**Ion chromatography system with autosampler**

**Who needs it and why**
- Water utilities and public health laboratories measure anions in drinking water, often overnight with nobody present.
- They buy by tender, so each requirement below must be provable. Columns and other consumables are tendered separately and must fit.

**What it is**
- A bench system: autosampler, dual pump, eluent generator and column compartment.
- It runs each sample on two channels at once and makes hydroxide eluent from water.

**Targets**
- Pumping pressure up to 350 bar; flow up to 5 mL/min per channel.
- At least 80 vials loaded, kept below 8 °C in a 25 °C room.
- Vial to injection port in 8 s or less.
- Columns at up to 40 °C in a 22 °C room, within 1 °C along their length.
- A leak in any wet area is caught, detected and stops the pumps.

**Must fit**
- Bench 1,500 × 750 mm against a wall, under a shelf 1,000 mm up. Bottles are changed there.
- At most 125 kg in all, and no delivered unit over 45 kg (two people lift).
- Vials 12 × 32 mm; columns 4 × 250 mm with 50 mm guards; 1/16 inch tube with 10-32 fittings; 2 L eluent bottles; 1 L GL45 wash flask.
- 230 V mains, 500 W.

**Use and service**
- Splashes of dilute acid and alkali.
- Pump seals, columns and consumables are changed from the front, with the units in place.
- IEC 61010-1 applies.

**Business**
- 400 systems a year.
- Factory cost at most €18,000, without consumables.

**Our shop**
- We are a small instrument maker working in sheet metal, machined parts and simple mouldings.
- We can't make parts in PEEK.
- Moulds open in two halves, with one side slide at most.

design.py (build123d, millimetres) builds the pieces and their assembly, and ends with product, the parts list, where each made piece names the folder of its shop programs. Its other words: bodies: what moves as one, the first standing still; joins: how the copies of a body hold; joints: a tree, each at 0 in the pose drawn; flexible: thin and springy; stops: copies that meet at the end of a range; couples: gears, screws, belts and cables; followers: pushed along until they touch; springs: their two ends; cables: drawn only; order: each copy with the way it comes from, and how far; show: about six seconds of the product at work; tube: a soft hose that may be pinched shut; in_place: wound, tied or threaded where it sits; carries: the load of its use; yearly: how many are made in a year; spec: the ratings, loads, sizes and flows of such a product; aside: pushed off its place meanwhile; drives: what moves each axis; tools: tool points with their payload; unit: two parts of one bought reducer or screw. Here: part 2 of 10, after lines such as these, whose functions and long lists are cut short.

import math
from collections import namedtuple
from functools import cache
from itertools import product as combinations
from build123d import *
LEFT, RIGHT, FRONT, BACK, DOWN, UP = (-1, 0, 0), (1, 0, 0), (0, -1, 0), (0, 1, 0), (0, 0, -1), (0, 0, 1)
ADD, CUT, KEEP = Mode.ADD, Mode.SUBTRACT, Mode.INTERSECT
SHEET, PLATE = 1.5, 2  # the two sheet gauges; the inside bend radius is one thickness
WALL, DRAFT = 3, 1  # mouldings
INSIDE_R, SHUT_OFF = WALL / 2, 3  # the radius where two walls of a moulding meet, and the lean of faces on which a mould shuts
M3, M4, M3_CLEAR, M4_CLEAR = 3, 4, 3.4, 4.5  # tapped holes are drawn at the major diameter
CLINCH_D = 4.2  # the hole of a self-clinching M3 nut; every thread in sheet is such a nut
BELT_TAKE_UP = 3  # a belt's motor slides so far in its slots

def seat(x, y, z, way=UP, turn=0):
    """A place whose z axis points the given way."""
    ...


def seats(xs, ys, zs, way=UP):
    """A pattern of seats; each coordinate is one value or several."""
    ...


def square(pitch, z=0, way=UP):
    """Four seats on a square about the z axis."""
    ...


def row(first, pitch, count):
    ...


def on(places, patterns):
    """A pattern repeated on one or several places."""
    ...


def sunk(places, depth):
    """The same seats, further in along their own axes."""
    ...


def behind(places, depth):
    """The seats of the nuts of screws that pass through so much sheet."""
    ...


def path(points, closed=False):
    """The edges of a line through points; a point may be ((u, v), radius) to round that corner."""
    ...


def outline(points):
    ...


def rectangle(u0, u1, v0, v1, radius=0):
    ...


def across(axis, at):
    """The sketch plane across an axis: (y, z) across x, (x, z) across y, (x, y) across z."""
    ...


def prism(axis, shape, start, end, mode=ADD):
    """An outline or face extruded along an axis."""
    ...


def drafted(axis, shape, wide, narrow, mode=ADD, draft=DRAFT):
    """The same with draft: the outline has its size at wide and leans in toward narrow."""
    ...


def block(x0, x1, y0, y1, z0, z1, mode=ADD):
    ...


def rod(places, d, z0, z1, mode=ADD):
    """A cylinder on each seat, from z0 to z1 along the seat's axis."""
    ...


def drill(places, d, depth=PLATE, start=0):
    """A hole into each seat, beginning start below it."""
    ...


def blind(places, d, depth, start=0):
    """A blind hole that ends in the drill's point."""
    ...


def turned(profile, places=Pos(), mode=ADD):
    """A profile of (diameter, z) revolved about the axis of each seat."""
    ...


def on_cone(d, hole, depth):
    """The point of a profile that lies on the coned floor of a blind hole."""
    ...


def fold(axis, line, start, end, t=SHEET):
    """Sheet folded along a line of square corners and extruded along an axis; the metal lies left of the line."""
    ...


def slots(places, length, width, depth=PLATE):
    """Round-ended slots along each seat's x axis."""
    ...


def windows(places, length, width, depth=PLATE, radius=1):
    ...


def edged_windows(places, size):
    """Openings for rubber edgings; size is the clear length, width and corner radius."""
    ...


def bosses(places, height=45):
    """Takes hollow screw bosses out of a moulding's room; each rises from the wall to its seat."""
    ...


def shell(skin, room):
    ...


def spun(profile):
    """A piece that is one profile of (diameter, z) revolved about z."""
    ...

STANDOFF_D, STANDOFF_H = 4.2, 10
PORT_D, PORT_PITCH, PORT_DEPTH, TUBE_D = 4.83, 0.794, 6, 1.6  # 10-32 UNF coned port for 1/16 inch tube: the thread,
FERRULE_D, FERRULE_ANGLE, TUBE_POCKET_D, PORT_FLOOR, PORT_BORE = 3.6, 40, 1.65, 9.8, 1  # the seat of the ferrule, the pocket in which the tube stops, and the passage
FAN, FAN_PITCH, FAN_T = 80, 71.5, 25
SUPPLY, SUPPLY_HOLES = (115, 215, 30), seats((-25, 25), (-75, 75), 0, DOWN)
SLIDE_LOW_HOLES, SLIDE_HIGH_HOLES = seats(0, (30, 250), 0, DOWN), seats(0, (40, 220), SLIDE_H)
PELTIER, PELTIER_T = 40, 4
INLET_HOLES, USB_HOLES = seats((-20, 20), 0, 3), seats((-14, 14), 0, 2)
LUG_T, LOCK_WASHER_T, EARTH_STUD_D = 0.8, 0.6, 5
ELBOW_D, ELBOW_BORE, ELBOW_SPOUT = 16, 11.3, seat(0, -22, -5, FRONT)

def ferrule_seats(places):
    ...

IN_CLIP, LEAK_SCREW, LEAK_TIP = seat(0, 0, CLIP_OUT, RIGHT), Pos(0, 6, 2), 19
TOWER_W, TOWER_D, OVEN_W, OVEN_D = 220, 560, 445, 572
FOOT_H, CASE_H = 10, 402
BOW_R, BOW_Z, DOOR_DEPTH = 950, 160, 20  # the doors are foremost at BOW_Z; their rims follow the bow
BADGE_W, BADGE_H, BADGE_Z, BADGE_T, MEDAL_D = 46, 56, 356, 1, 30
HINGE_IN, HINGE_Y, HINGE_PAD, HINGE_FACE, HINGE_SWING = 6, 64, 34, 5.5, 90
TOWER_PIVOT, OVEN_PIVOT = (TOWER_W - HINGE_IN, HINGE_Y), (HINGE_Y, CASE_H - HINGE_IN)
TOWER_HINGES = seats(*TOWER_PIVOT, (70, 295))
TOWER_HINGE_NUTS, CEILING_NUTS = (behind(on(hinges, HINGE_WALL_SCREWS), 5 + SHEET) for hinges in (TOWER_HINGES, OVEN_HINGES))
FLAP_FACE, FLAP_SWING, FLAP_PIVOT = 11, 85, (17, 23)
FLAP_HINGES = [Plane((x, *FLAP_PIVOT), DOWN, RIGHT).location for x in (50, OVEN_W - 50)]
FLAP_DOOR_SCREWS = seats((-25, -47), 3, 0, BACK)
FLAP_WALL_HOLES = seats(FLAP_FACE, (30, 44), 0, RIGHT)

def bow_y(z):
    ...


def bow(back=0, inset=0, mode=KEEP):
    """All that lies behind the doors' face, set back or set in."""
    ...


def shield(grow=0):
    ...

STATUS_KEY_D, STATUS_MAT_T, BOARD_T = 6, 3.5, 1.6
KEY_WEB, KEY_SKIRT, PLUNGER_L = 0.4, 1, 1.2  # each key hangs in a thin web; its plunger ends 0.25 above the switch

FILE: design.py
def make_board(length, width, holes=()):
    """A bare circuit board"""
    with BuildPart() as board:
        prism("z", rectangle(-length / 2, length / 2, -width / 2, width / 2, 2), 0, BOARD_T)
        if holes:
            drill(holes, 3.2)
    return board.part


# ---------------------------------------------------------------- autosampler: fronts, hood and syringe housing

SAMPLER_W, SAMPLER_D, SAMPLER_H, SAMPLER_FOOT = 300, 460, 432, 18
DECK_Z, HOOD_Z, SAMPLER_FRONT, HOOD_BACK = 88, 340, 34, 62  # the case begins at SAMPLER_FRONT, and at HOOD_BACK above the door
HOOD_LEAN = 5  # the seam between hood and side leans so far, 3 degrees, for the mould to shut on
PLAN_R = 1400  # the fronts are bowed from side to side
SAMPLER_DOOR_X, SAMPLER_DOOR_Z, SAMPLER_DOOR_FACE, SAMPLER_DOOR_BACK = (3, 298), (114, 338.5), 4, 32
WINDOW_X, WINDOW_Z, WINDOW_BULGE, WINDOW_R, PANE_Y, PANE_T = (68, 270), (150, 314), 14, 7, 14, 3
SAMPLER_PIVOT = (SAMPLER_W - SHEET - FLAP_FACE, 23)
SAMPLER_HINGES = seats(*SAMPLER_PIVOT, (131, 324))
SILL_Z, SILL_FACE, PLINTH_Z = (90, 112.5), 9, (19, 86)
SILL_SCREWS = seats((70, 230), SAMPLER_FRONT + PLATE, 101, BACK)
PLINTH_SCREWS = seats((40, 260), SAMPLER_FRONT + PLATE, 52, BACK)
POWER_KEY = seat(26, 15, 101, FRONT)
POWER_KEY_L = SAMPLER_FRONT - POWER_KEY.position.Y
POWER_KEY_NUT = behind(POWER_KEY, POWER_KEY_L + PLATE)

CONSOLE_X, CONSOLE_FOOT, CONSOLE_TILT, CONSOLE_TOP, CONSOLE_BACK = (62, 299.5), (6, 364), 27, 500, 128
KEYPAD = seat(180, *CONSOLE_FOOT, FRONT) * Rot(-CONSOLE_TILT, 0, 0) * Pos(0, 79, 0)
KEYPAD_W, KEYPAD_H, KEYPAD_OPENING = 211, 130, (203, 122)
HOOD_SCREWS = seats((90, 180, 270), 115, SAMPLER_H - SHEET, DOWN)
INTERLOCK, TONGUE = seat(21, SAMPLER_FRONT + PLATE, 148, BACK), seat(21, 24, 148, BACK)  # the door's tongue enters the switch
INTERLOCK_L, INTERLOCK_HOLES, TONGUE_SCREWS, TONGUE_SLOT = 32, seats(0, (-15, 15), 0, DOWN), seats(0, (-9, 9), SHEET), (14, 2.5)

SYRINGE_X, HOUSING_W, HOUSING_Y, HOUSING_TOP, SLOT_W, VALVE_Z = 256, 80, (334, 432), 638, 37, 598
HOUSING_SCREWS = seats((SYRINGE_X - 14, SYRINGE_X + 14), HOUSING_Y[1], SAMPLER_H + 11, BACK)


def plan_bow(front, inset=0, mode=KEEP):
    half, sag, y = 200, 200**2 / (2 * PLAN_R), front + inset
    face = Face(Wire([Edge.make_bezier((-half, y + sag), (0, y - sag), (half, y + sag)), *path([(half, y + sag), (half, 80), (-half, 80), (-half, y + sag)]).edges()]))
    prism("z", Pos(SAMPLER_W / 2, 0) * face, 0, SAMPLER_H, mode)


def front_blank(xs, zs, front, back, inset=0, edge=2):
    """A front moulding of the sampler, solid to its rim."""
    with BuildPart() as blank:
        drafted("y", rectangle(xs[0] + inset, xs[1] - inset, zs[0] + inset, zs[1] - inset, 4.5 - inset / 2), back + 4 * bool(inset), 0)
        plan_bow(front, inset)
        if not inset:
            fillet(blank.faces().sort_by(Axis.Y)[0].edges(), edge)
    return blank.part


def round_inside(room):
    """Rounds the corner in which a front's wall meets its rim"""
    edges = [edge for face in room.faces() if face.normal_at().Y < -0.5 for edge in face.edges()]
    fillet([edge for edge in edges if edges.count(edge) == 1], INSIDE_R)


def opening(shape, back, front):
    """In a front's room: a hole through its wall. The core ends at the bowed face, and butts on the cavity there."""
    with BuildPart(mode=Mode.PRIVATE) as core:
        drafted("y", shape, back, front - 1)
        plan_bow(front)
    add(core.part)


def window(grow=0):
    """Square on the right; on the left an arc, blended into the top and bottom edges."""
    (x0, x1), (z0, z1) = (WINDOW_X[0] - grow, WINDOW_X[1] + grow), (WINDOW_Z[0] - grow, WINDOW_Z[1] + grow)
    face = Face(Wire([*path([(x0, z0), (x1, z0), (x1, z1), (x0, z1)]).edges(), Edge.make_three_point_arc((x0, z1), (x0 - WINDOW_BULGE, (z0 + z1) / 2), (x0, z0))]))
    return face.fillet_2d(WINDOW_R + grow, face.vertices().group_by(Axis.X)[0])


def eyebrow(inset=0):
    """The facet under the door's top edge, which meets the bowed face in a crescent."""
    prism("x", [(inset, 311), (inset + 12.4, 342), (-5, 342), (-5, 311)], -5, SAMPLER_W + 5, CUT)


@cache
def sampler_door_skin():
    with BuildPart() as skin:
        add(front_blank(SAMPLER_DOOR_X, SAMPLER_DOOR_Z, SAMPLER_DOOR_FACE, SAMPLER_DOOR_BACK))
        eyebrow()
        prism("z", [(276.4, 8), (277.2, 10.5), (277.8, 10.5), (278.6, 8)], *WINDOW_Z, CUT)  # groove beside the window
    return skin.part


@cache
def sampler_door_room():
    with BuildPart() as room:
        add(front_blank(SAMPLER_DOOR_X, SAMPLER_DOOR_Z, SAMPLER_DOOR_FACE, SAMPLER_DOOR_BACK, WALL))
        eyebrow(WALL)
        round_inside(room)
        drafted("y", window(3.4), 0, PANE_Y, CUT)  # the ledge that carries the pane
        opening(window(0.2), PANE_Y + 1, SAMPLER_DOOR_FACE)
        bosses(sunk(on(SAMPLER_HINGES, FLAP_DOOR_SCREWS), 3) + sunk(on(TONGUE, TONGUE_SCREWS), SHEET))
        for hinge in SAMPLER_HINGES:  # the rim is notched for each hinge
            drafted("y", rectangle(290, 304, hinge.position.Z - 10.5, hinge.position.Z + 10.5, 1), SAMPLER_DOOR_BACK + 3, 17.5, draft=3)
    return room.part


def make_sampler_door():
    return shell(sampler_door_skin(), sampler_door_room())


def make_pane():
    with BuildPart() as pane:
        prism("y", window(3.2), PANE_Y, PANE_Y + PANE_T)
    return pane.part


@cache
def sill_skin():
    with BuildPart() as skin:
        add(front_blank((3, 284), SILL_Z, SILL_FACE, SAMPLER_FRONT))
    return skin.part


@cache
def sill_room():
    with BuildPart() as room:
        add(front_blank((3, 284), SILL_Z, SILL_FACE, SAMPLER_FRONT, WALL))
        round_inside(room)
        bosses(sunk(SILL_SCREWS, PLATE))
        x, _, z = POWER_KEY.position
        opening(rectangle(x - 11.5, x + 11.5, z - 5.5, z + 5.5, 5), 24, SILL_FACE)
    return room.part


def make_sill():
    return shell(sill_skin(), sill_room())


def plinth_band(inset=0):
    """The raised band of the plinth; its lower edge sags in an arc."""
    with BuildPart() as band:
        add(front_blank((1, 299), PLINTH_Z, 2, SAMPLER_FRONT, inset, edge=2))
        turned([(0, 0), (2200 - 2 * inset, 0), (2208 - 2 * inset, 44), (0, 44)], seat(SAMPLER_W / 2, -2, 1136, BACK, -90), KEEP)
    return band.part


@cache
def plinth_front_skin():
    with BuildPart() as skin:
        add(front_blank((1, 299), PLINTH_Z, 8, SAMPLER_FRONT))
        add(plinth_band())
    return skin.part


@cache
def plinth_front_room():
    with BuildPart() as room:
        add(front_blank((1, 299), PLINTH_Z, 8, SAMPLER_FRONT, WALL))
        add(plinth_band(WALL))
        round_inside(room)
        bosses(sunk(PLINTH_SCREWS, PLATE))
    return room.part


def make_plinth_front():
    return shell(plinth_front_skin(), plinth_front_room())


def hood_parting():
    """All that lies under and behind the hood's rim, which steps up onto the case."""
    with BuildPart() as behind:
        prism("x", [(-80, HOOD_Z), (HOOD_BACK - 0.3 - HOOD_LEAN, HOOD_Z), (HOOD_BACK - 0.3, SAMPLER_H), (220, SAMPLER_H), (220, 250), (-80, 250)][::-1], -80, SAMPLER_W + 80)
    return behind.part


def hood_lump(side, xs, inset, edge):
    """A side profile between two leaning flanks."""
    lean = 200 * math.tan(math.radians(DRAFT))
    with BuildPart() as lump:
        prism("x", side, -5, SAMPLER_W + 5)
        prism("y", [(xs[0] + inset, HOOD_Z - 6), (xs[1] - inset, HOOD_Z - 6), (xs[1] - inset - lean, HOOD_Z + 194), (xs[0] + inset + lean, HOOD_Z + 194)], -5, 200, KEEP)
        flanks = lump.faces().sort_by(Axis.X)
        fillet([e for e in flanks[0].edges() + flanks[-1].edges() if e.center().Z > HOOD_Z and e.center().Y < CONSOLE_BACK], edge)
    return lump.part


def hood_body(inset=0):
    """The sloping brow and the console that rises out of it."""
    low, (y, z), slope = HOOD_Z - 3 - inset / 2, CONSOLE_FOOT, math.tan(math.radians(CONSOLE_TILT))
    brow = [(10 + inset, low), ((17 + inset, 378 - inset / 4), 110 - inset), ((46 + inset / 2, SAMPLER_H - 0.5 - inset), 12 - inset), (CONSOLE_BACK + 9, SAMPLER_H - 0.5 - inset), (CONSOLE_BACK + 9, low)]
    top, crest = CONSOLE_TOP - inset, y + (CONSOLE_TOP - z) * slope
    console = [(y - 1 + inset, low), ((y + inset, z - inset / 4), 6 - inset / 2), ((crest + 0.6 * inset, top), 6 - inset / 2), ((crest + 16 - 0.6 * inset, top), 12 - inset),
               ((CONSOLE_BACK - 2 - inset, SAMPLER_H + 6 - inset / 3), 12 - inset), (CONSOLE_BACK - inset, low)]
    with BuildPart() as body:
        add(hood_lump(brow, (0.4, 150), inset, 7 - inset))
        add(hood_lump(console, CONSOLE_X, inset, 4 - inset))
    return body.part


@cache
def hood_skin():
    with BuildPart() as skin:
        add(hood_body())
        add(hood_parting(), mode=CUT)
        with Locations(KEYPAD):
            Box(*KEYPAD_OPENING, 10, mode=CUT)
        turned([(0, -1.4), (21, -1.4), (25, 0.4), (0, 0.4)], KEYPAD * Pos(0, -KEYPAD_H / 2 - 0.5, 0), CUT)  # thumb notch under the keypad
    return skin.part


@cache
def hood_room():
    w, h = (v / 2 for v in KEYPAD_OPENING)
    with BuildPart() as room:
        add(hood_body(WALL))
        extrude(KEYPAD * across("x", -w).location * outline([(h, 0), (h, -4), (-h, -4), (-h, -WALL)]), 2 * w, dir=RIGHT)  # the keypad's opening shuts off on a slant
        bosses(sunk(HOOD_SCREWS, SHEET), 60)
    return room.part


def make_hood():
    return shell(hood_skin(), hood_room())


def housing_body(inset=0):
    with BuildPart() as body:
        plan = rectangle(SYRINGE_X - HOUSING_W / 2 + inset, SYRINGE_X + HOUSING_W / 2 - inset, HOUSING_Y[0] + inset, HOUSING_Y[1] - inset, 18 - inset)
        drafted("z", plan, SAMPLER_H - inset, HOUSING_TOP - inset, draft=0.75)
        fillet(body.edges().group_by(Axis.Z)[-1], 12 - inset)
    return body.part


@cache
def syringe_housing_skin():
    return housing_body()


@cache
def syringe_housing_room():
    return housing_body(WALL)


def syringe_slot(reach=30):
    """The slot in the housing's front, as the tapered slide that forms it."""
    grow = (reach + WALL) * math.tan(math.radians(SHUT_OFF))
    x0, x1, top = SYRINGE_X - SLOT_W / 2 - grow, SYRINGE_X + SLOT_W / 2 + grow, VALVE_Z + SLOT_W / 2 + 1 + grow
    with BuildPart() as slot:
        drafted("y", [(x0 - 2, SAMPLER_H - WALL), (x1 + 2, SAMPLER_H - WALL), ((x1, top), 18 + grow), ((x0, top), 18 + grow)], HOUSING_Y[0] - reach, HOUSING_Y[0] + 12, draft=SHUT_OFF)
    return slot.part


def make_syringe_housing():
    with BuildPart() as housing:
        add(shell(syringe_housing_skin(), syringe_housing_room()))
        add(syringe_slot(), mode=CUT)
        drill(HOUSING_SCREWS, M3_CLEAR, WALL + 1)
    return housing.part


# Keypad, about the middle of the console's face
DISPLAY_AT, DISPLAY_VIEW, KEY_ROWS = (2, 33), (136, 42), row(-54, 16, 4)
ROUND_KEYS = seats(row(52, 21, 3), KEY_ROWS[1:], 0) + seats(row(52, 21, 2), KEY_ROWS[0], 0)
LONG_KEYS = seats((-88, -58), KEY_ROWS, 0) + seats((-17, 15), -47, 0) + seats(90, KEY_ROWS[0], 0)
ARROW_PAD, ARROW_SIZE, ARROW_RING = (-1, -14), (64, 24), (69, 26.5)
ARROW_KEYS = seats((ARROW_PAD[0] - 20, ARROW_PAD[0] + 20), ARROW_PAD[1], 0) + seats(ARROW_PAD[0], (ARROW_PAD[1] - 6, ARROW_PAD[1] + 6), 0)
KEY_D, KEY_L, KEY_MAT_T = 10, 19, 3.5
KEY_BOARD, KEY_BOARD_Y, KEY_JACKS = (200, 62), -29.5, {"bus": (-58, 16), "display": (0, 26)}
KEY_POSTS = seats((-73, 35), -56, 0) + seats(-73, -14, 0) + seats(35, -4, 0) + seats(83.5, -30, 0)
RUN_LAMP, RUN_LAMP_D = Pos(-71.5, KEY_ROWS[-1], 0), 2.5
KEY_BOARD_AT, KEY_BOARD_SCREWS = Pos(0, KEY_BOARD_Y, -KEY_MAT_T - BOARD_T), on(KEY_POSTS, [seat(0, 0, -KEY_MAT_T - BOARD_T, DOWN)])
KEY_BOARD_HOLES = on(Pos(0, -KEY_BOARD_Y, BOARD_T), KEY_POSTS)
SAMPLER_BADGE = Pos(-88, 44, SHEET)


def keys(gap, z0, z1, mode=ADD):
    """The outlines of all keys, larger by a gap."""
    rod(ROUND_KEYS, KEY_D + 2 * gap, z0, z1, mode)
    key = outline(rectangle(-KEY_L / 2 - gap, KEY_L / 2 + gap, -KEY_D / 2 - gap, KEY_D / 2 + gap, KEY_D / 2 + gap))
    pad = Face(Wire(Edge.make_ellipse(ARROW_SIZE[0] / 2 + gap, ARROW_SIZE[1] / 2 + gap)))
    extrude([key.moved(p * Pos(0, 0, z0)) for p in LONG_KEYS] + [pad.moved(Pos(*ARROW_PAD, z0))], z1 - z0, dir=UP, mode=mode)


def make_keypad_panel():
    with BuildPart() as panel:
        prism("z", rectangle(-KEYPAD_W / 2, KEYPAD_W / 2, -KEYPAD_H / 2, KEYPAD_H / 2, 3), 0, SHEET)
        windows(seat(*DISPLAY_AT, SHEET), *DISPLAY_VIEW)
        keys(0.4, 0, SHEET, CUT)
        prism("z", Pos(*ARROW_PAD) * Face(Wire(Edge.make_ellipse(ARROW_RING[0] / 2, ARROW_RING[1] / 2))), 0, SHEET, CUT)  # the ring round the arrow pad
        rod(RUN_LAMP, RUN_LAMP_D, 0, SHEET, CUT)
        rod(KEY_POSTS, STANDOFF_D, 0, SHEET, CUT)
    return panel.part


def key_mat_skin():
    w, h = (v / 2 for v in KEYPAD_OPENING)
    with BuildPart() as skin:
        prism("z", rectangle(0.2 - w, w - 0.2, 0.2 - h, KEY_BOARD_Y + KEY_BOARD[1] / 2, 2), -KEY_MAT_T, 0)
        keys(0, -1, SHEET + 1.2)
        x, y = ARROW_PAD
        for u0, u1, v0, v1 in ((-12, -10.5, -14, 14), (10.5, 12, -14, 14), (-11, 11, -0.75, 0.75)):  # grooves part the four arrows
            block(x + u0, x + u1, y + v0, y + v1, SHEET, SHEET + 2, CUT)
    return skin.part


def key_mat_room():
    with BuildPart() as room:
        keys(KEY_SKIRT, -5, -KEY_WEB)
        rod(ROUND_KEYS + LONG_KEYS + ARROW_KEYS, 4, -PLUNGER_L, 0, CUT)
        rod(KEY_POSTS, STANDOFF_D + 0.6, -5, 1)
        rod(RUN_LAMP, RUN_LAMP_D + 0.5, -5, 1)  # the lamp on the board shines through
    return room.part


def make_key_mat():
    return shell(key_mat_skin(), key_mat_room())


def make_sampler_badge():
    with BuildPart() as badge:
        prism("z", shield().scale(0.6, about=(0, 0, 0)), 0, BADGE_T)
    return badge.part


# ---------------------------------------------------------------- drip pans

# A pan stands on z. Its spigot hangs under the drain; a standpipe dams a leak until the sensor is wet. Domes sit on screw heads, bosses carry units, a collar rings an opening
Pan = namedtuple("Pan", "x y z drain spigot standpipe domes bosses collar", defaults=(0, (), (), None))
PAN_H, PAN_T, PAN_BOSS_H, SPIGOT_D, SPIGOT_HOLE, STANDPIPE_H = 8, 2, 5, 11, 12, 2


def pan_body(pan, inset=0):
    """The outside of a pan or, with its wall as the inset, the room in it."""
    (x0, x1), (y0, y1), z, drain = pan.x, pan.y, pan.z, Pos(*pan.drain, pan.z)
    spigot_end = SPIGOT_D - 2 * pan.spigot * math.tan(math.radians(DRAFT))
    with BuildPart() as body:
        drafted("z", rectangle(x0 + inset, x1 - inset, y0 + inset, y1 - inset, 6 - inset), z + PAN_H + inset, z + inset, draft=2)
        fillet(body.edges().group_by(Axis.Z)[0], 3 - inset)
        for screw in pan.domes:
            turned([(0, 0), (8 + 2.5 * inset, 0), (6.4 + 1.6 * inset, 2 + inset), (0, 2 + inset)], screw, CUT)
        for boss in pan.bosses:
            turned([(0, 0), (8.4, 0), (8, PAN_BOSS_H), (0, PAN_BOSS_H)] if inset else [(0, 0), (M3_CLEAR + 0.2, 0), (M3_CLEAR, PAN_BOSS_H), (0, PAN_BOSS_H)], boss, CUT)
        if pan.collar:
            u0, u1, v0, v1 = pan.collar
            drafted("z", rectangle(u0 - inset, u1 + inset, v0 - inset, v1 + inset, 4 + inset), z, z + PAN_H, CUT, draft=2)
            fillet(body.faces().sort_by(Axis.Z)[0].inner_wires().sort_by(SortBy.LENGTH)[-1].edges(), 3 - inset)
        if inset and pan.standpipe:
            turned([(0, 0), (SPIGOT_D + 0.4, 0), (SPIGOT_D, inset + pan.standpipe), (0, inset + pan.standpipe)], drain, CUT)
        top = inset + pan.standpipe + 0.5 if inset else 0
        turned([(0, -pan.spigot), (spigot_end - 1.5 * inset, -pan.spigot), (SPIGOT_D - 1.4 * inset, top), (0, top)], drain)
    return body.part


def make_pan(pan):
    return shell(pan_body(pan), pan_body(pan, PAN_T))


# ---------------------------------------------------------------- sheet-steel cases

Case = namedtuple("Case", "w d z0 z1 front brow bulkhead side")  # the base begins at front, the top at brow; side is the gauge of the side panels
TOWER_CASE = Case(TOWER_W, TOWER_D, FOOT_H, CASE_H, 36, 53, None, SHEET)
OVEN_CASE = Case(OVEN_W, OVEN_D, FOOT_H, CASE_H, 36, 53, 378, SHEET)
SAMPLER_CASE = Case(SAMPLER_W, SAMPLER_D, DECK_Z - PLATE, SAMPLER_H, SAMPLER_FRONT, HOOD_BACK, 398, PLATE)
Rear = namedtuple("Rear", "supplies fan lug inlet usb")
FLANGE = 20
EAVE, EAVE_LIP = 8, 14  # a top stands out so far over its rear panel and turns down, so that a spill drips off clear of the seam and the vents
# The powder coat is masked round the earth stud and every screw hole, so that the screws bond each panel to the earthed rear panel
TUBE_SLOTS, TUBE_SLOT_H, TUBE_SLOT_L = (48, 118, 190, 317), 5, 22
VENT, VENT_PITCH, GRILLE_W = (50, 4), 7, 5  # the slots of the air inlets, and those of a fan's grille
WALL_X, WALL_FRONT, WALL_TOP, BAY_BACK = 13, 60, 392, 148  # inner walls: their inner face, and their ends
CEILING_Z, DECK_FRONT = OVEN_PIVOT[1] - HINGE_FACE, 74
SLIDE_Y, SLIDE_X = 70, 48
TOWER_DRAIN, OVEN_DRAIN = (TOWER_W / 2, 68), (OVEN_W / 2, 86)
DRIVE_BOARD, POWER_BOARD = (160, 100), (120, 80)
DRIVE_JACKS = {"supply": (-64, 42), "bus": (-62, -44), "motor": [(x, 43) for x in row(-44, 26, 5)], "home": [(x, -44) for x in row(-44, 26, 5)]}
POWER_JACKS = {"supply": (-45, 33), "cooler": [(-32, 33), (-17, 33)], "load": [(x, 34) for x in row(-4, 10, 6)],
               "valve": [(-32, 33), (-17, 33)], "sensor": [(x, -35) for x in row(-45, 10, 4)], "bus": [(x, -35) for x in row(-3, 11.5, 5)], "usb": (55, -8)}
COOLER_PIN = 1.5  # from the middle of a cooler's plug, a Micro-Fit 3.0; the 24 V lead has a JST VH


def board_holes(size, z=BOARD_T):
    return seats((5 - size[0] / 2, size[0] / 2 - 5) + (-5,) * (size == DRIVE_BOARD), (5 - size[1] / 2, size[1] / 2 - 5), z)


def posts(place, size):
    """The standoffs under a board, from the far face of their sheet."""
    return on(place, board_holes(size, -STANDOFF_H))


def flanks(width, ys, zs, inset=0):
    return seats(inset, ys, zs, LEFT) + seats(width - inset, ys, zs, RIGHT)


def case_stations(case):
    return row(90, (case.d - 160) / 2, 3)


def base_screws(case):
    return flanks(case.w, case_stations(case), case.z0 + 13, SHEET - case.side)


def top_screws(case):
    return flanks(case.w, case_stations(case), case.z1 - 13, SHEET - case.side)


def upright_screws(case, y):
    return flanks(case.w, y, (case.z0 + 100, case.z1 - 100), SHEET - case.side)


def side_screws(case):
    return base_screws(case) + top_screws(case) + upright_screws(case, case.d - 13) + (upright_screws(case, case.bulkhead + 13) if case.bulkhead else [])


def heel_screws(case):
    """Hold the rear panel's foot on the base."""
    return seats((case.w / 2 + 35, case.w - 20), case.d - 13, case.z0, DOWN)


def feet(case, z):
    return seats((18, case.w - 18), (case.front + 22, case.d - 50), z)


def wall_feet(case, back):
    return seats((WALL_X + 8, case.w - WALL_X - 8), (WALL_FRONT + 25, back - 15), case.z0 + PLATE + SHEET)


def deck_screws(case, back, z):
    return flanks(case.w, (DECK_FRONT + 22, back - 22), z - 10, WALL_X - SHEET)


def slides(case, z):
    return seats((SLIDE_X, case.w - SLIDE_X), SLIDE_Y, z)


def base_nuts(case, back=None):
    return behind(base_screws(case), case.side + PLATE) + (behind(wall_feet(case, back), SHEET + PLATE) if back else [])


def top_nuts(case):
    return behind(top_screws(case), case.side + SHEET)


def deck_nuts(case, back, z):
    return behind(deck_screws(case, back, z), 2 * SHEET)


def bulkhead_nuts(case):
    return behind(upright_screws(case, case.bulkhead + 13), case.side + PLATE)


def base_pan(case):
    fold("y", [(SHEET, case.z0 + FLANGE), (SHEET, case.z0), (case.w - SHEET, case.z0), (case.w - SHEET, case.z0 + FLANGE)], case.front + 8, case.d - 24, PLATE)
    block(8, case.w - 8, case.front + 8 * (case == SAMPLER_CASE), case.d - 2, case.z0, case.z0 + PLATE)
    drill(heel_screws(case), M3_CLEAR)


def top_pan(case):
    fold("y", [(case.w - SHEET, case.z1 - FLANGE), (case.w - SHEET, case.z1), (SHEET, case.z1), (SHEET, case.z1 - FLANGE)], case.brow, case.d - 24)
    block(6, case.w - 6, case.brow, case.d, case.z1 - SHEET, case.z1)
    fold("x", [(case.d + EAVE, case.z1 - EAVE_LIP), (case.d + EAVE, case.z1), (case.d - 22, case.z1)], 2, case.w - 2)
    drill(top_nuts(case), CLINCH_D)


def make_tower_base():
    with BuildPart() as base:
        base_pan(TOWER_CASE)
        drill(base_nuts(TOWER_CASE, BAY_BACK), CLINCH_D)
        drill(on(slides(TOWER_CASE, FOOT_H), SLIDE_LOW_HOLES), M3_CLEAR)
        drill(seat(*TOWER_DRAIN, FOOT_H, DOWN), ELBOW_D)
    return base.part


OVEN_BOARDS = (Pos(110, 484, FOOT_H + STANDOFF_H), Pos(290, 484, FOOT_H + STANDOFF_H))


def make_oven_base():
    with BuildPart() as base:
        base_pan(OVEN_CASE)
        drill(base_nuts(OVEN_CASE, OVEN_CASE.bulkhead), CLINCH_D)
        drill(sunk(on(FLAP_HINGES, FLAP_WALL_HOLES), -PLATE), M3_CLEAR)
        drill(seat(*OVEN_DRAIN, FOOT_H, DOWN), ELBOW_D)
        rod(posts(OVEN_BOARDS[0], DRIVE_BOARD) + posts(OVEN_BOARDS[1], POWER_BOARD), STANDOFF_D, 0, PLATE, CUT)
    return base.part


def make_top(case):
    with BuildPart() as top:
        top_pan(case)
    return top.part


def make_bowed_side(case):
    """The same flat panel serves left and right."""
    with BuildPart() as side:
        prism("x", rectangle(0, case.d, case.z0, case.z1, 2), 0, SHEET)
        bow(DOOR_DEPTH + SHEET)
        for z in TUBE_SLOTS:
            prism("x", rectangle(0, bow_y(z) + DOOR_DEPTH + TUBE_SLOT_L, z - TUBE_SLOT_H / 2, z + TUBE_SLOT_H / 2, TUBE_SLOT_H / 2), 0, SHEET, CUT)
        drill(side_screws(case), M3_CLEAR, SHEET)
    return side.part


def rear_places(case):
    """Supplies, fan and earth lug inside the rear panel; mains inlet and USB socket outside it"""
    inside, x = case.d - SHEET, case.w - 48
    supplies = seats(row(75, 135, 1 + (case == OVEN_CASE)), inside, min(case.z0 + 140, 214), FRONT)
    return Rear(supplies, seat(case.w - (48 if case == TOWER_CASE else 60), inside, case.z1 - 70, FRONT), seat(x - 28, inside - LOCK_WASHER_T, case.z0 + 105, FRONT),
                seat(x, case.d, case.z0 + 60, BACK, 180), seat(x + 8, case.d, case.z0 + 130, BACK, 180))


def supply_screws(case):
    return sunk(on(rear_places(case)[0], SUPPLY_HOLES), -SHEET)


def fan_screws(case):
    return behind(on(rear_places(case).fan, square(FAN_PITCH)), SHEET)


def earth_stud(case):
    return behind(rear_places(case).lug, LOCK_WASHER_T + SHEET)


def rear_nuts(case):
    rear = rear_places(case)
    return (behind(upright_screws(case, case.d - 13), case.side + SHEET) + behind(heel_screws(case), PLATE + SHEET)
            + behind(sunk(on(rear.inlet, INLET_HOLES), 3) + sunk(on(rear.usb, USB_HOLES), 2), SHEET))


def air_inlets(case):
    """Air comes in low, under and beside the supplies, and leaves by the fan at the top: no opening lies over a supply"""
    low = row(case.z0 + 12, VENT_PITCH, 3)
    if case == TOWER_CASE:
        return seats(row(52, 58, 3), case.d, low, BACK)
    if case == SAMPLER_CASE:
        return seats(172, case.d, row(low[0], VENT_PITCH, 18), BACK) + seats(row(56, 58, 2), case.d, low[0], BACK)
    return seats(row(48, 58, 7), case.d, low, BACK) + seats(316, case.d, row(low[-1] + VENT_PITCH, VENT_PITCH, 20), BACK)


def make_rear_panel(case):
    _, fan, _, inlet, usb = rear_places(case)
    with BuildPart() as panel:
        floor = case.z0 + PLATE
        fold("z", [(case.w - SHEET, case.d - FLANGE), (case.w - SHEET, case.d), (SHEET, case.d), (SHEET, case.d - FLANGE)], floor + 6, case.z1 - 2)
        fold("x", [(case.d - FLANGE, floor), (case.d, floor), (case.d, floor + 30)], 9, case.w - 9)
        drill(rear_nuts(case), CLINCH_D)
        drill(supply_screws(case) + fan_screws(case), M3_CLEAR, SHEET)
        drill(earth_stud(case), EARTH_STUD_D, SHEET)
        windows(inlet, 27.6, 47.6, SHEET)
        windows(usb, 15.6, 14.6, SHEET, 0.5)
        for y in row(-4.5 * VENT_PITCH, VENT_PITCH, 10):
            slots(fan * Pos(0, y), 2 * round(math.sqrt(37**2 - y**2)), GRILLE_W, SHEET)
        slots(air_inlets(case), *VENT, SHEET)
    return panel.part


def make_inner_wall(case, back, decks, right=False):
    """The wall inside a side panel, which braces its flanges; in a tower the right one carries the door's hinges."""
    x, floor, hinged = WALL_X - SHEET, case.z0 + PLATE, right and case == TOWER_CASE
    with BuildPart() as wall:
        fold("z", [(SHEET, WALL_FRONT), (WALL_X, WALL_FRONT), (WALL_X, back), (SHEET, back)], floor + 22, WALL_TOP - 12)
        fold("y", [(x, WALL_TOP), (x, floor), (WALL_X + 14, floor)], WALL_FRONT + 14, back - 6)
        for z in TUBE_SLOTS[1:-1] if hinged else TUBE_SLOTS:  # no slot weakens the wall beside a hinge
            prism("x", rectangle(0, WALL_FRONT + 20, z - TUBE_SLOT_H / 2, z + TUBE_SLOT_H / 2, TUBE_SLOT_H / 2), 0, WALL_X, CUT)
        drill(wall_feet(case, back), M3_CLEAR, SHEET)
        drill([screw for z in decks for screw in deck_screws(case, back, z)], M3_CLEAR, SHEET)
        if right:
            mirror(about=Plane.YZ.offset(case.w / 2), mode=Mode.REPLACE)
        if hinged:
            for hinge in TOWER_HINGES:
                block(case.w - 20, case.w, WALL_FRONT - 1, WALL_FRONT + 13, hinge.position.Z - 12, hinge.position.Z + 12, CUT)
            drill(TOWER_HINGE_NUTS, CLINCH_D)
    return wall.part


def deck_pan(case, back, z, lip=False):
    """A level sheet between the inner walls, with its flanges down."""
    fold("y", [(case.w - WALL_X, z - FLANGE), (case.w - WALL_X, z), (WALL_X, z), (WALL_X, z - FLANGE)], DECK_FRONT + 6 * lip, back - 1)
    if lip:
        fold("x", [(DECK_FRONT + 20, z), (DECK_FRONT, z), (DECK_FRONT, z - 14)], WALL_X + 6, case.w - WALL_X - 6)
    drill(deck_nuts(case, back, z), CLINCH_D)


def make_bay_ceiling():
    with BuildPart() as ceiling:
        deck_pan(TOWER_CASE, BAY_BACK, CEILING_Z)
    return ceiling.part


def bulkhead_pan(case):
    y = case.bulkhead
    fold("z", [(SHEET, y + 22), (SHEET, y), (case.w - SHEET, y), (case.w - SHEET, y + 22)], case.z0 + 22, case.z1 - 22, PLATE)
    block(8, case.w - 8, y, y + PLATE, case.z0 + PLATE, case.z1 - 2)
    drill(bulkhead_nuts(case), CLINCH_D)


# Thermoelectric stack: the module is clamped in heat paste; z = 0 is the hot sink's face, and its fins point along +z
SINK_W, SINK_L, SINK_BASE, SINK_H, FIN_T, FIN_X = 120, 90, 6, 26, 2, (4, 12, 20, 44.5, 52, 59)
SINK_TAPS, SINK_CLEARS = [seat(27, 8, 0, DOWN), seat(-27, -8, 0, DOWN)], [seat(27, -8, SINK_BASE), seat(-27, 8, SINK_BASE)]
SINK_MOUNTS = [seat(27, 35, 0, DOWN), seat(-27, -35, 0, DOWN)]
SINK_FAN_SCREWS, COLD_SIDE, STACK_WINDOW = square(FAN_PITCH, SINK_H + FAN_T)[::3], Pos(0, 0, -PELTIER_T) * Rot(180, 0, 0), (66, 46)
SPACER = (64, 40, 10)  # carries the heat through a zone's foam lining, to the inner sink
INNER_SINK = COLD_SIDE * Pos(0, 0, SPACER[2])
STACK_FANS = [Pos(0, 0, SINK_H), INNER_SINK * Pos(0, 0, SINK_H)]


def sink_section():
    fins = sorted([(s * x, FIN_T) for x in FIN_X for s in (-1, 1)] + [(s * FAN_PITCH / 2, 6) for s in (-1, 1)])
    comb = [p for x, t in fins for p in ((x - t / 2, SINK_BASE), (x - t / 2, SINK_H), (x + t / 2, SINK_H), (x + t / 2, SINK_BASE))]
    return [(SINK_W / 2, 0), (-SINK_W / 2, 0)] + comb[1:-1]


def make_sink():
    with BuildPart() as sink:
        prism("y", sink_section(), -SINK_L / 2, SINK_L / 2)
        drill(SINK_TAPS + SINK_MOUNTS, M3, SINK_BASE)
        drill(SINK_CLEARS, M3_CLEAR, SINK_BASE)
        blind(sunk(SINK_FAN_SCREWS, FAN_T), M3, 11)
    return sink.part


def make_spacer():
    w, d, h = SPACER
    with BuildPart() as spacer:
        block(-w / 2, w / 2, -d / 2, d / 2, 0, h)
        drill(sunk(SINK_CLEARS, SINK_BASE - h), M3_CLEAR, h)
    return spacer.part


def stack_holes(stack):
    windows(stack, *STACK_WINDOW, radius=3)
    drill(sunk(on(stack, SINK_MOUNTS), -PLATE), M3_CLEAR)


# ---------------------------------------------------------------- autosampler: case, cooler and tray

COOLER = seat(148, 205, SAMPLER_CASE.z0, DOWN)
PLINTH_TIES = seats((12, SAMPLER_W - 12), (130, 335), DECK_Z)
BED_X, BED_Y, BED_Z, BED_RIM = (53, 243), (80, 326), 126, 150
TRAY_X, TRAY_Y, TRAY_TOP, TRAY_HANDLE = (58, 238), (86, 320), 160, 192
VIAL_X, VIAL_Y, VIAL_D, VIAL_H = row(79, 16, 10), row(103, 22, 10), 11.6, 34  # 100 vials of 1.5 mL, 12 x 32
# The vials stand in the pockets of an aluminium block, with shoulder and cap free above the grid. Foam covers the block's sides and top,
# and the grid with its handles stands off it on nylon spacers
TRAY_BLOCK_X, TRAY_BLOCK_Y, TRAY_FOAM_T, JACKET_T, POCKET_D, POCKET_DEPTH = (VIAL_X[0] - 9, VIAL_X[-1] + 9), (92, 314), 3, 12, 12, 15
TRAY_BLOCK_Z = (BED_Z + PLATE, TRAY_TOP - SHEET - TRAY_FOAM_T)
TRAY_SCREWS = seats((sum(VIAL_X[:2]) / 2, sum(VIAL_X[-2:]) / 2), (sum(VIAL_Y[:2]) / 2, sum(VIAL_Y[-2:]) / 2), TRAY_TOP)
JACKETS = seats(0, 0, row(TRAY_BLOCK_Z[1] - 2 * JACKET_T, JACKET_T, 2))
PORT_X, PORT_Z, PORT_THREAD, PORT_SHANK = 256, 146, 10, 16
INJECTION_PORT, FLUSH_PORT = Pos(PORT_X, 58, PORT_Z), Pos(PORT_X, 92, PORT_Z)
PORT_OUTLET = seat(0, 0, -PORT_SHANK, DOWN)
VIALS = seats(VIAL_X[4:], VIAL_Y[-2], TRAY_BLOCK_Z[1] - POCKET_DEPTH)
STAND_SCREWS = seats(278, (62, 92), DECK_Z + PLATE)
WELL, WELL_D, WELL_DEPTH = Pos(162, 238, SAMPLER_H), 104, 50
SAMPLER_DRIVE = seat(140, SAMPLER_CASE.bulkhead + STANDOFF_H, 372, BACK)
SAMPLER_POWER = seat(185, SAMPLER_CASE.bulkhead + STANDOFF_H, 206, BACK)
TUBE_HOLES = seats((232, 284), 314, SAMPLER_H)
# What the syringe or its valve leaks falls through a window in the top into a pan that is sealed on below, and runs down a hose into the deck's pan
SYRINGE_PAN = Pan((SYRINGE_X - 38, SYRINGE_X + 38), (319.5, 356), SAMPLER_H - SHEET - PAN_H, (286, 338), 10)
LEAK_WINDOW, LEAK_WINDOW_AT = (66, 27), seat(SYRINGE_X, 336.5, SAMPLER_H)
# The syringe drive's leads go down through a rubber collar that stands above the top, on the wet side of the bulkhead
LEAD_COLLAR, LEAD_COLLAR_H, LEAD_COLLAR_AT = (20, 5, 2), 12, seat(224.5, 381, SAMPLER_H, UP, 90)
DRAIN, DRAIN_D, DRAIN_L = Pos(255, 160, DECK_Z), 12, 20
COOLER_WELL = (COOLER.position.X - 34, COOLER.position.X + 34, COOLER.position.Y - 42, COOLER.position.Y + 68)  # stays dry inside the pan's collar
DECK_PAN = Pan((44, 267), (46, 340), DECK_Z, tuple(DRAIN.position)[:2], DRAIN_L, collar=COOLER_WELL)  # takes spills, and the condensate that leaves by the bed's corners
STAND_WEB = 267.5
SAMPLER_LEAK_SENSOR = seat(STAND_WEB, 75, DECK_Z + PAN_T + 1.5 + LEAK_TIP, LEFT, 180)  # above the film of condensate
STAND_NUT = behind(SAMPLER_LEAK_SENSOR * LEAK_SCREW, 2 + PLATE)
BED_SCREWS = seats((COOLER.position.X - 16, COOLER.position.X + 16), COOLER.position.Y - 3, BED_Z + PLATE)  # between two rows of vials
BULKHEAD_FEET, BULKHEAD_FOOT_Y = ((8, 100), (200, SAMPLER_W - 8)), SAMPLER_CASE.bulkhead - 20
BULKHEAD_FOOT_SCREWS = seats((26, 84, 216, SAMPLER_W - 26), BULKHEAD_FOOT_Y + 8, SAMPLER_CASE.z0, DOWN)
BULKHEAD_FOOT_NUTS, INTERLOCK_SCREWS = behind(BULKHEAD_FOOT_SCREWS, 2 * PLATE), sunk(on(INTERLOCK, INTERLOCK_HOLES), -PLATE)
BED_THERMISTOR, BED_CUT_OUT = (seat(x, BED_Y[1], 141, BACK, 90) for x in (190, 110))
TRAY_PIN_D, TRAY_PINS = 4, seats(sum(TRAY_X) / 2, (TRAY_Y[0] + 12, TRAY_Y[1] - 12), BED_Z)  # locate the tray under the needle
DOOR_BUMPER = seat(20, SAMPLER_FRONT, 118, BACK)
FLAT_WINDOW, TALL_WINDOW = (30, 16, 4), (26, 40, 5)
DECK_WINDOWS = [seat(150, 425, DECK_Z), seat(COOLER.position.X, 261, DECK_Z)]  # for the leads of cooler and fan
FLAT_WINDOWS = [seat(170, SAMPLER_CASE.bulkhead, 104, FRONT), seat(260, SAMPLER_CASE.bulkhead, 412, FRONT)]
TALL_WINDOWS = seats(36, SAMPLER_CASE.bulkhead, (130, 372), FRONT)
PLINTH_NUTS, SAMPLER_DECK_NUTS = behind(PLINTH_TIES, 2 * PLATE), base_nuts(SAMPLER_CASE) + behind(STAND_SCREWS, 2 * PLATE)
BED_NUTS = behind([BED_THERMISTOR, BED_CUT_OUT], PLATE)


def make_plinth():
    top, back = SAMPLER_CASE.z0, SAMPLER_D
    with BuildPart() as plinth:
        fold("y", [(18, top), (0, top), (0, SAMPLER_FOOT), (SAMPLER_W, SAMPLER_FOOT), (SAMPLER_W, top), (SAMPLER_W - 18, top)], SAMPLER_FRONT + 6, back - 24, PLATE)
        fold("x", [(SAMPLER_FRONT, 62), (SAMPLER_FRONT, SAMPLER_FOOT), (back, SAMPLER_FOOT), (back, top - 6)], 24, SAMPLER_W - 24, PLATE)
        drill(PLINTH_NUTS, CLINCH_D)
        drill(PLINTH_SCREWS, M3_CLEAR)
        x, y, _ = COOLER.position
        slots(seats(x, row(y - 36, 8, 10), SAMPLER_FOOT, DOWN), 76, 4)
        slots(seat(DRAIN.position.X, 118, SAMPLER_FOOT, DOWN, 90), 66, DRAIN_D + 4)
        slots(seats((85, 150, 215), back, row(36, 8, 5), BACK), 56, 4)
        drill(sunk(heel_screws(SAMPLER_CASE)[:1], SAMPLER_FOOT - top), 8)  # lets a driver reach the rear panel's screw
    return plinth.part


def make_sampler_deck():
    with BuildPart() as deck:
        base_pan(SAMPLER_CASE)
        fold("x", [(SAMPLER_FRONT, SILL_Z[1]), (SAMPLER_FRONT, SAMPLER_CASE.z0), (60, SAMPLER_CASE.z0)], 8, SAMPLER_W - 8, PLATE)
        prism("y", rectangle(8, 34, 104, 170, 3), SAMPLER_FRONT, SAMPLER_FRONT + PLATE)  # the shut door bears on this tab, which carries its interlock
        slots(INTERLOCK, TONGUE_SLOT[0] + 2, TONGUE_SLOT[1] + 1.5)
        drill(SILL_SCREWS + PLINTH_TIES + BULKHEAD_FOOT_SCREWS + INTERLOCK_SCREWS, M3_CLEAR)
        drill(SAMPLER_DECK_NUTS + chain_nuts(X_CHAIN_FIXED, PLATE), CLINCH_D)
        stack_holes(COOLER)
        drill(POWER_KEY_NUT, PORT_THREAD + 0.3)
        edged_windows(DECK_WINDOWS, FLAT_WINDOW)
        drill(DRAIN, SPIGOT_HOLE)
    return deck.part

def make_sampler_side(right=False):
    with BuildPart() as side:
        prism("x", [((SAMPLER_FRONT, SAMPLER_CASE.z0), 2), ((SAMPLER_D, SAMPLER_CASE.z0), 2), ((SAMPLER_D, SAMPLER_H), 2), ((HOOD_BACK, SAMPLER_H), 2),
                    (HOOD_BACK - HOOD_LEAN, HOOD_Z - 0.3), ((SAMPLER_FRONT, HOOD_Z - 0.3), 2)], SHEET - PLATE, SHEET)
        drill(side_screws(SAMPLER_CASE), M3_CLEAR)
        if right:
            mirror(about=Plane.YZ.offset(SAMPLER_W / 2), mode=Mode.REPLACE)
            drill(sunk(on(SAMPLER_HINGES, FLAP_WALL_HOLES), -PLATE), M3_CLEAR)
            slots(seat(SAMPLER_W - SHEET, 74, 113, LEFT), 18, TUBE_SLOT_H)
    return side.part


def make_sampler_top():
    with BuildPart() as top:
        top_pan(SAMPLER_CASE)
        drill(WELL, WELL_D + 2 * SHEET + 4)
        drill(HOOD_SCREWS + SYRINGE_FOOT_SCREWS, M3_CLEAR, SHEET)
        drill([seat(SYRINGE_X, SYRINGE_ROD_Y, SAMPLER_H)] + TUBE_HOLES, 8)
        windows(LEAK_WINDOW_AT, *LEAK_WINDOW, radius=3)
        edged_windows(LEAD_COLLAR_AT, LEAD_COLLAR)
    return top.part


def make_sampler_bulkhead():
    y = SAMPLER_CASE.bulkhead
    with BuildPart() as bulkhead:
        bulkhead_pan(SAMPLER_CASE)
        for x0, x1 in BULKHEAD_FEET:  # screwed to the deck, so that the gantry keeps its place when the covers are off
            block(x0 - PLATE, x1 + PLATE, y, y + PLATE, DECK_Z, DECK_Z + 6, CUT)
            fold("x", [(y, DECK_Z + 10), (y, DECK_Z + PLATE), (BULKHEAD_FOOT_Y, DECK_Z + PLATE)], x0, x1, PLATE)
        drill(GANTRY_NUTS + BULKHEAD_FOOT_NUTS, CLINCH_D)
        windows(seat(X_MOTOR_X, y, GANTRY_Z, FRONT), 44 + BELT_TAKE_UP, 44, radius=3)
        rod(posts(SAMPLER_DRIVE, DRIVE_BOARD) + posts(SAMPLER_POWER, POWER_BOARD), STANDOFF_D, 0, PLATE, CUT)
        edged_windows(TALL_WINDOWS, TALL_WINDOW)
        edged_windows(FLAT_WINDOWS, FLAT_WINDOW)
        drill(X_IDLER_NUT + X_SENSOR_NUT, 11, -PLATE)
    return bulkhead.part


WELL_INSIDE = [(0, -WELL_DEPTH), ((WELL_D / 2, -WELL_DEPTH), 5), ((WELL_D / 2, SHEET), 2 + SHEET), (WELL_D / 2 + 10, SHEET)]  # radius and height


def make_well():
    """A spill cup that sinks the wash bottle into the top"""
    r, z = WELL_D / 2 + SHEET, -WELL_DEPTH - SHEET
    with BuildPart() as well:
        revolve(Plane.XZ * outline(WELL_INSIDE + [(WELL_D / 2 + 10, 0), ((r, 0), 2), ((r, z), 5 + SHEET), (0, z)]))
    return well.part


COLD_BLOCK, BED_PAD_T = (64, 40, BED_Z - SAMPLER_CASE.z0 - PELTIER_T), (BED_Z - DECK_Z - PAN_T) / 3


def make_cold_block():
    w, d, h = COLD_BLOCK
    with BuildPart() as cold:
        block(-w / 2, w / 2, -d / 2, d / 2, 0, h)
        blind(SINK_TAPS + on((COOLER * COLD_SIDE).inverse(), sunk(BED_SCREWS, PLATE)), M3, 9)
    return cold.part


def make_bed_pad(lowest=False):
    """The lowest pad lies round the pan's collar; the others hug the cold block and keep the room's air off it"""
    (x, y, _), (w, d, _), (x0, x1, y0, y1) = COOLER.position, COLD_BLOCK, COOLER_WELL
    with BuildPart() as pad:
        prism("z", rectangle(*BED_X, *BED_Y, 4), 0, BED_PAD_T)
        opening = rectangle(x0 - PAN_T, x1 + PAN_T, y0 - PAN_T, y1 + PAN_T, 4 + PAN_T) if lowest else rectangle(x - w / 2, x + w / 2, y - d / 2, y + d / 2)
        prism("z", opening, 0, BED_PAD_T, CUT)
    return pad.part


def make_tray_bed():
    (x0, x1), (y0, y1) = BED_X, BED_Y
    with BuildPart() as bed:
        fold("y", [(x0, BED_RIM - 5), (x0, BED_Z), (x1, BED_Z), (x1, BED_RIM - 5)], y0 + 6, y1 - 6, PLATE)
        fold("x", [(y0, BED_RIM), (y0, BED_Z), (y1, BED_Z), (y1, BED_RIM)], x0 + 6, x1 - 6, PLATE)
        drill(BED_NUTS, CLINCH_D)
        drill(BED_SCREWS, 3.2)
        rod(TRAY_PINS, STANDOFF_D, 0, PLATE, CUT)
    return bed.part


def make_tray_pin():
    """Its knurled foot is pressed into the bed from below; the tapered tip leads the tray on."""
    return spun([(0, 0), (STANDOFF_D + 0.05, 0), (STANDOFF_D + 0.05, PLATE), (TRAY_PIN_D, PLATE), (TRAY_PIN_D, 4.5), (2.5, 6), (0, 6)])


def make_tray():
    z0, z1 = TRAY_BLOCK_Z
    with BuildPart() as tray:
        prism("z", rectangle(*TRAY_BLOCK_X, *TRAY_BLOCK_Y, 3), z0, z1)
        drill(seats(VIAL_X, VIAL_Y, z1), POCKET_D, POCKET_DEPTH)
        blind(sunk(TRAY_SCREWS, TRAY_TOP - z1), M3, 9)
        blind(behind(BED_SCREWS, 0), 8, 3)  # room for the heads
        for pin, play in zip(behind(TRAY_PINS, -PLATE), (0.2, 0.5)):
            blind(pin, TRAY_PIN_D + play, 5)
    return tray.part


def make_tray_grid():
    """Guides the vials by their glass; its sides rise as handles."""
    (x0, x1), (y0, y1), z = TRAY_X, TRAY_Y, TRAY_TOP - SHEET
    with BuildPart() as grid:
        fold("y", [(x0, TRAY_HANDLE), (x0, z), (x1, z), (x1, TRAY_HANDLE)], y0 + 30, y1 - 70)
        prism("x", [(y0 + 30, z), (y1 - 70, z), ((y1 - 70, TRAY_HANDLE), 5), ((y0 + 30, TRAY_HANDLE), 5)], x0, x1, KEEP)
        prism("z", rectangle(x0 + 3, x1 - 3, y0, y1, 3), z, TRAY_TOP)
        slots(flanks(x0 + x1, (y0 + y1) / 2 - 20, TRAY_HANDLE - 15, x0), 84, 18)
        drill(seats(VIAL_X, VIAL_Y, TRAY_TOP), VIAL_D + 0.6)
        drill(TRAY_SCREWS, M3_CLEAR, SHEET)
    return grid.part


def make_tray_pad():
    with BuildPart() as pad:
        prism("z", rectangle(*TRAY_X, *TRAY_Y, 4), TRAY_BLOCK_Z[1], TRAY_BLOCK_Z[1] + TRAY_FOAM_T)
        drill(seats(VIAL_X, VIAL_Y, TRAY_TOP - SHEET), POCKET_D, TRAY_FOAM_T)
        drill(sunk(TRAY_SCREWS, SHEET), 6, TRAY_FOAM_T)
    return pad.part


def make_tray_jacket():
    with BuildPart() as jacket:
        prism("z", rectangle(*TRAY_X, *TRAY_Y, 4), 0, JACKET_T)
        prism("z", rectangle(*TRAY_BLOCK_X, *TRAY_BLOCK_Y, 3), 0, JACKET_T, CUT)
    return jacket.part


def make_vial():
    return spun([(0, 0), (VIAL_D, 0), (VIAL_D, 21), (9, 25), (9, 27), (11, 27), (11, VIAL_H), (2, VIAL_H), (2, 32), (6, 32), (6, 24), (VIAL_D - 2, 20), (VIAL_D - 2, 1), (0, 1)])


def make_port_stand():
    with BuildPart() as stand:
        fold("y", [(286, DECK_Z + PLATE), (STAND_WEB + PLATE, DECK_Z + PLATE), (STAND_WEB + PLATE, PORT_Z), (246, PORT_Z)], 46, 104, PLATE)
        drill([INJECTION_PORT, FLUSH_PORT], PORT_THREAD + 0.3)
        drill(STAND_SCREWS, M3_CLEAR)
        drill(STAND_NUT, CLINCH_D)
    return stand.part


def port_profile(cup):
    mouth = [(11, 18), (10, 17.5), (10, 6), (2, 3.6), (2, -5), (PORT_BORE, -5.3)] if cup else [(7, 18), (2.5, 14.1), (2.5, -2), (1.5, -2.3), (1.5, -5.2), (PORT_BORE, -5.35)]
    outlet = [(d, -z - PORT_SHANK) for d, z in (on_cone(PORT_BORE, PORT_D, PORT_DEPTH), (PORT_D, -PORT_DEPTH))]
    return [(PORT_D, -PORT_SHANK), (PORT_THREAD - 1.6, -PORT_SHANK), (PORT_THREAD, 0.8 - PORT_SHANK), (PORT_THREAD, -2), (8.6, -2), (8.6, 0), (16, 0), (16, 17.5), (15, 18), *mouth, *outlet]


def make_port(cup):
    """The needle seals in the injection port; in the flush port it stands in a cup."""
    with BuildPart() as port:
        turned(port_profile(cup))
        ferrule_seats(PORT_OUTLET)
    return port.part
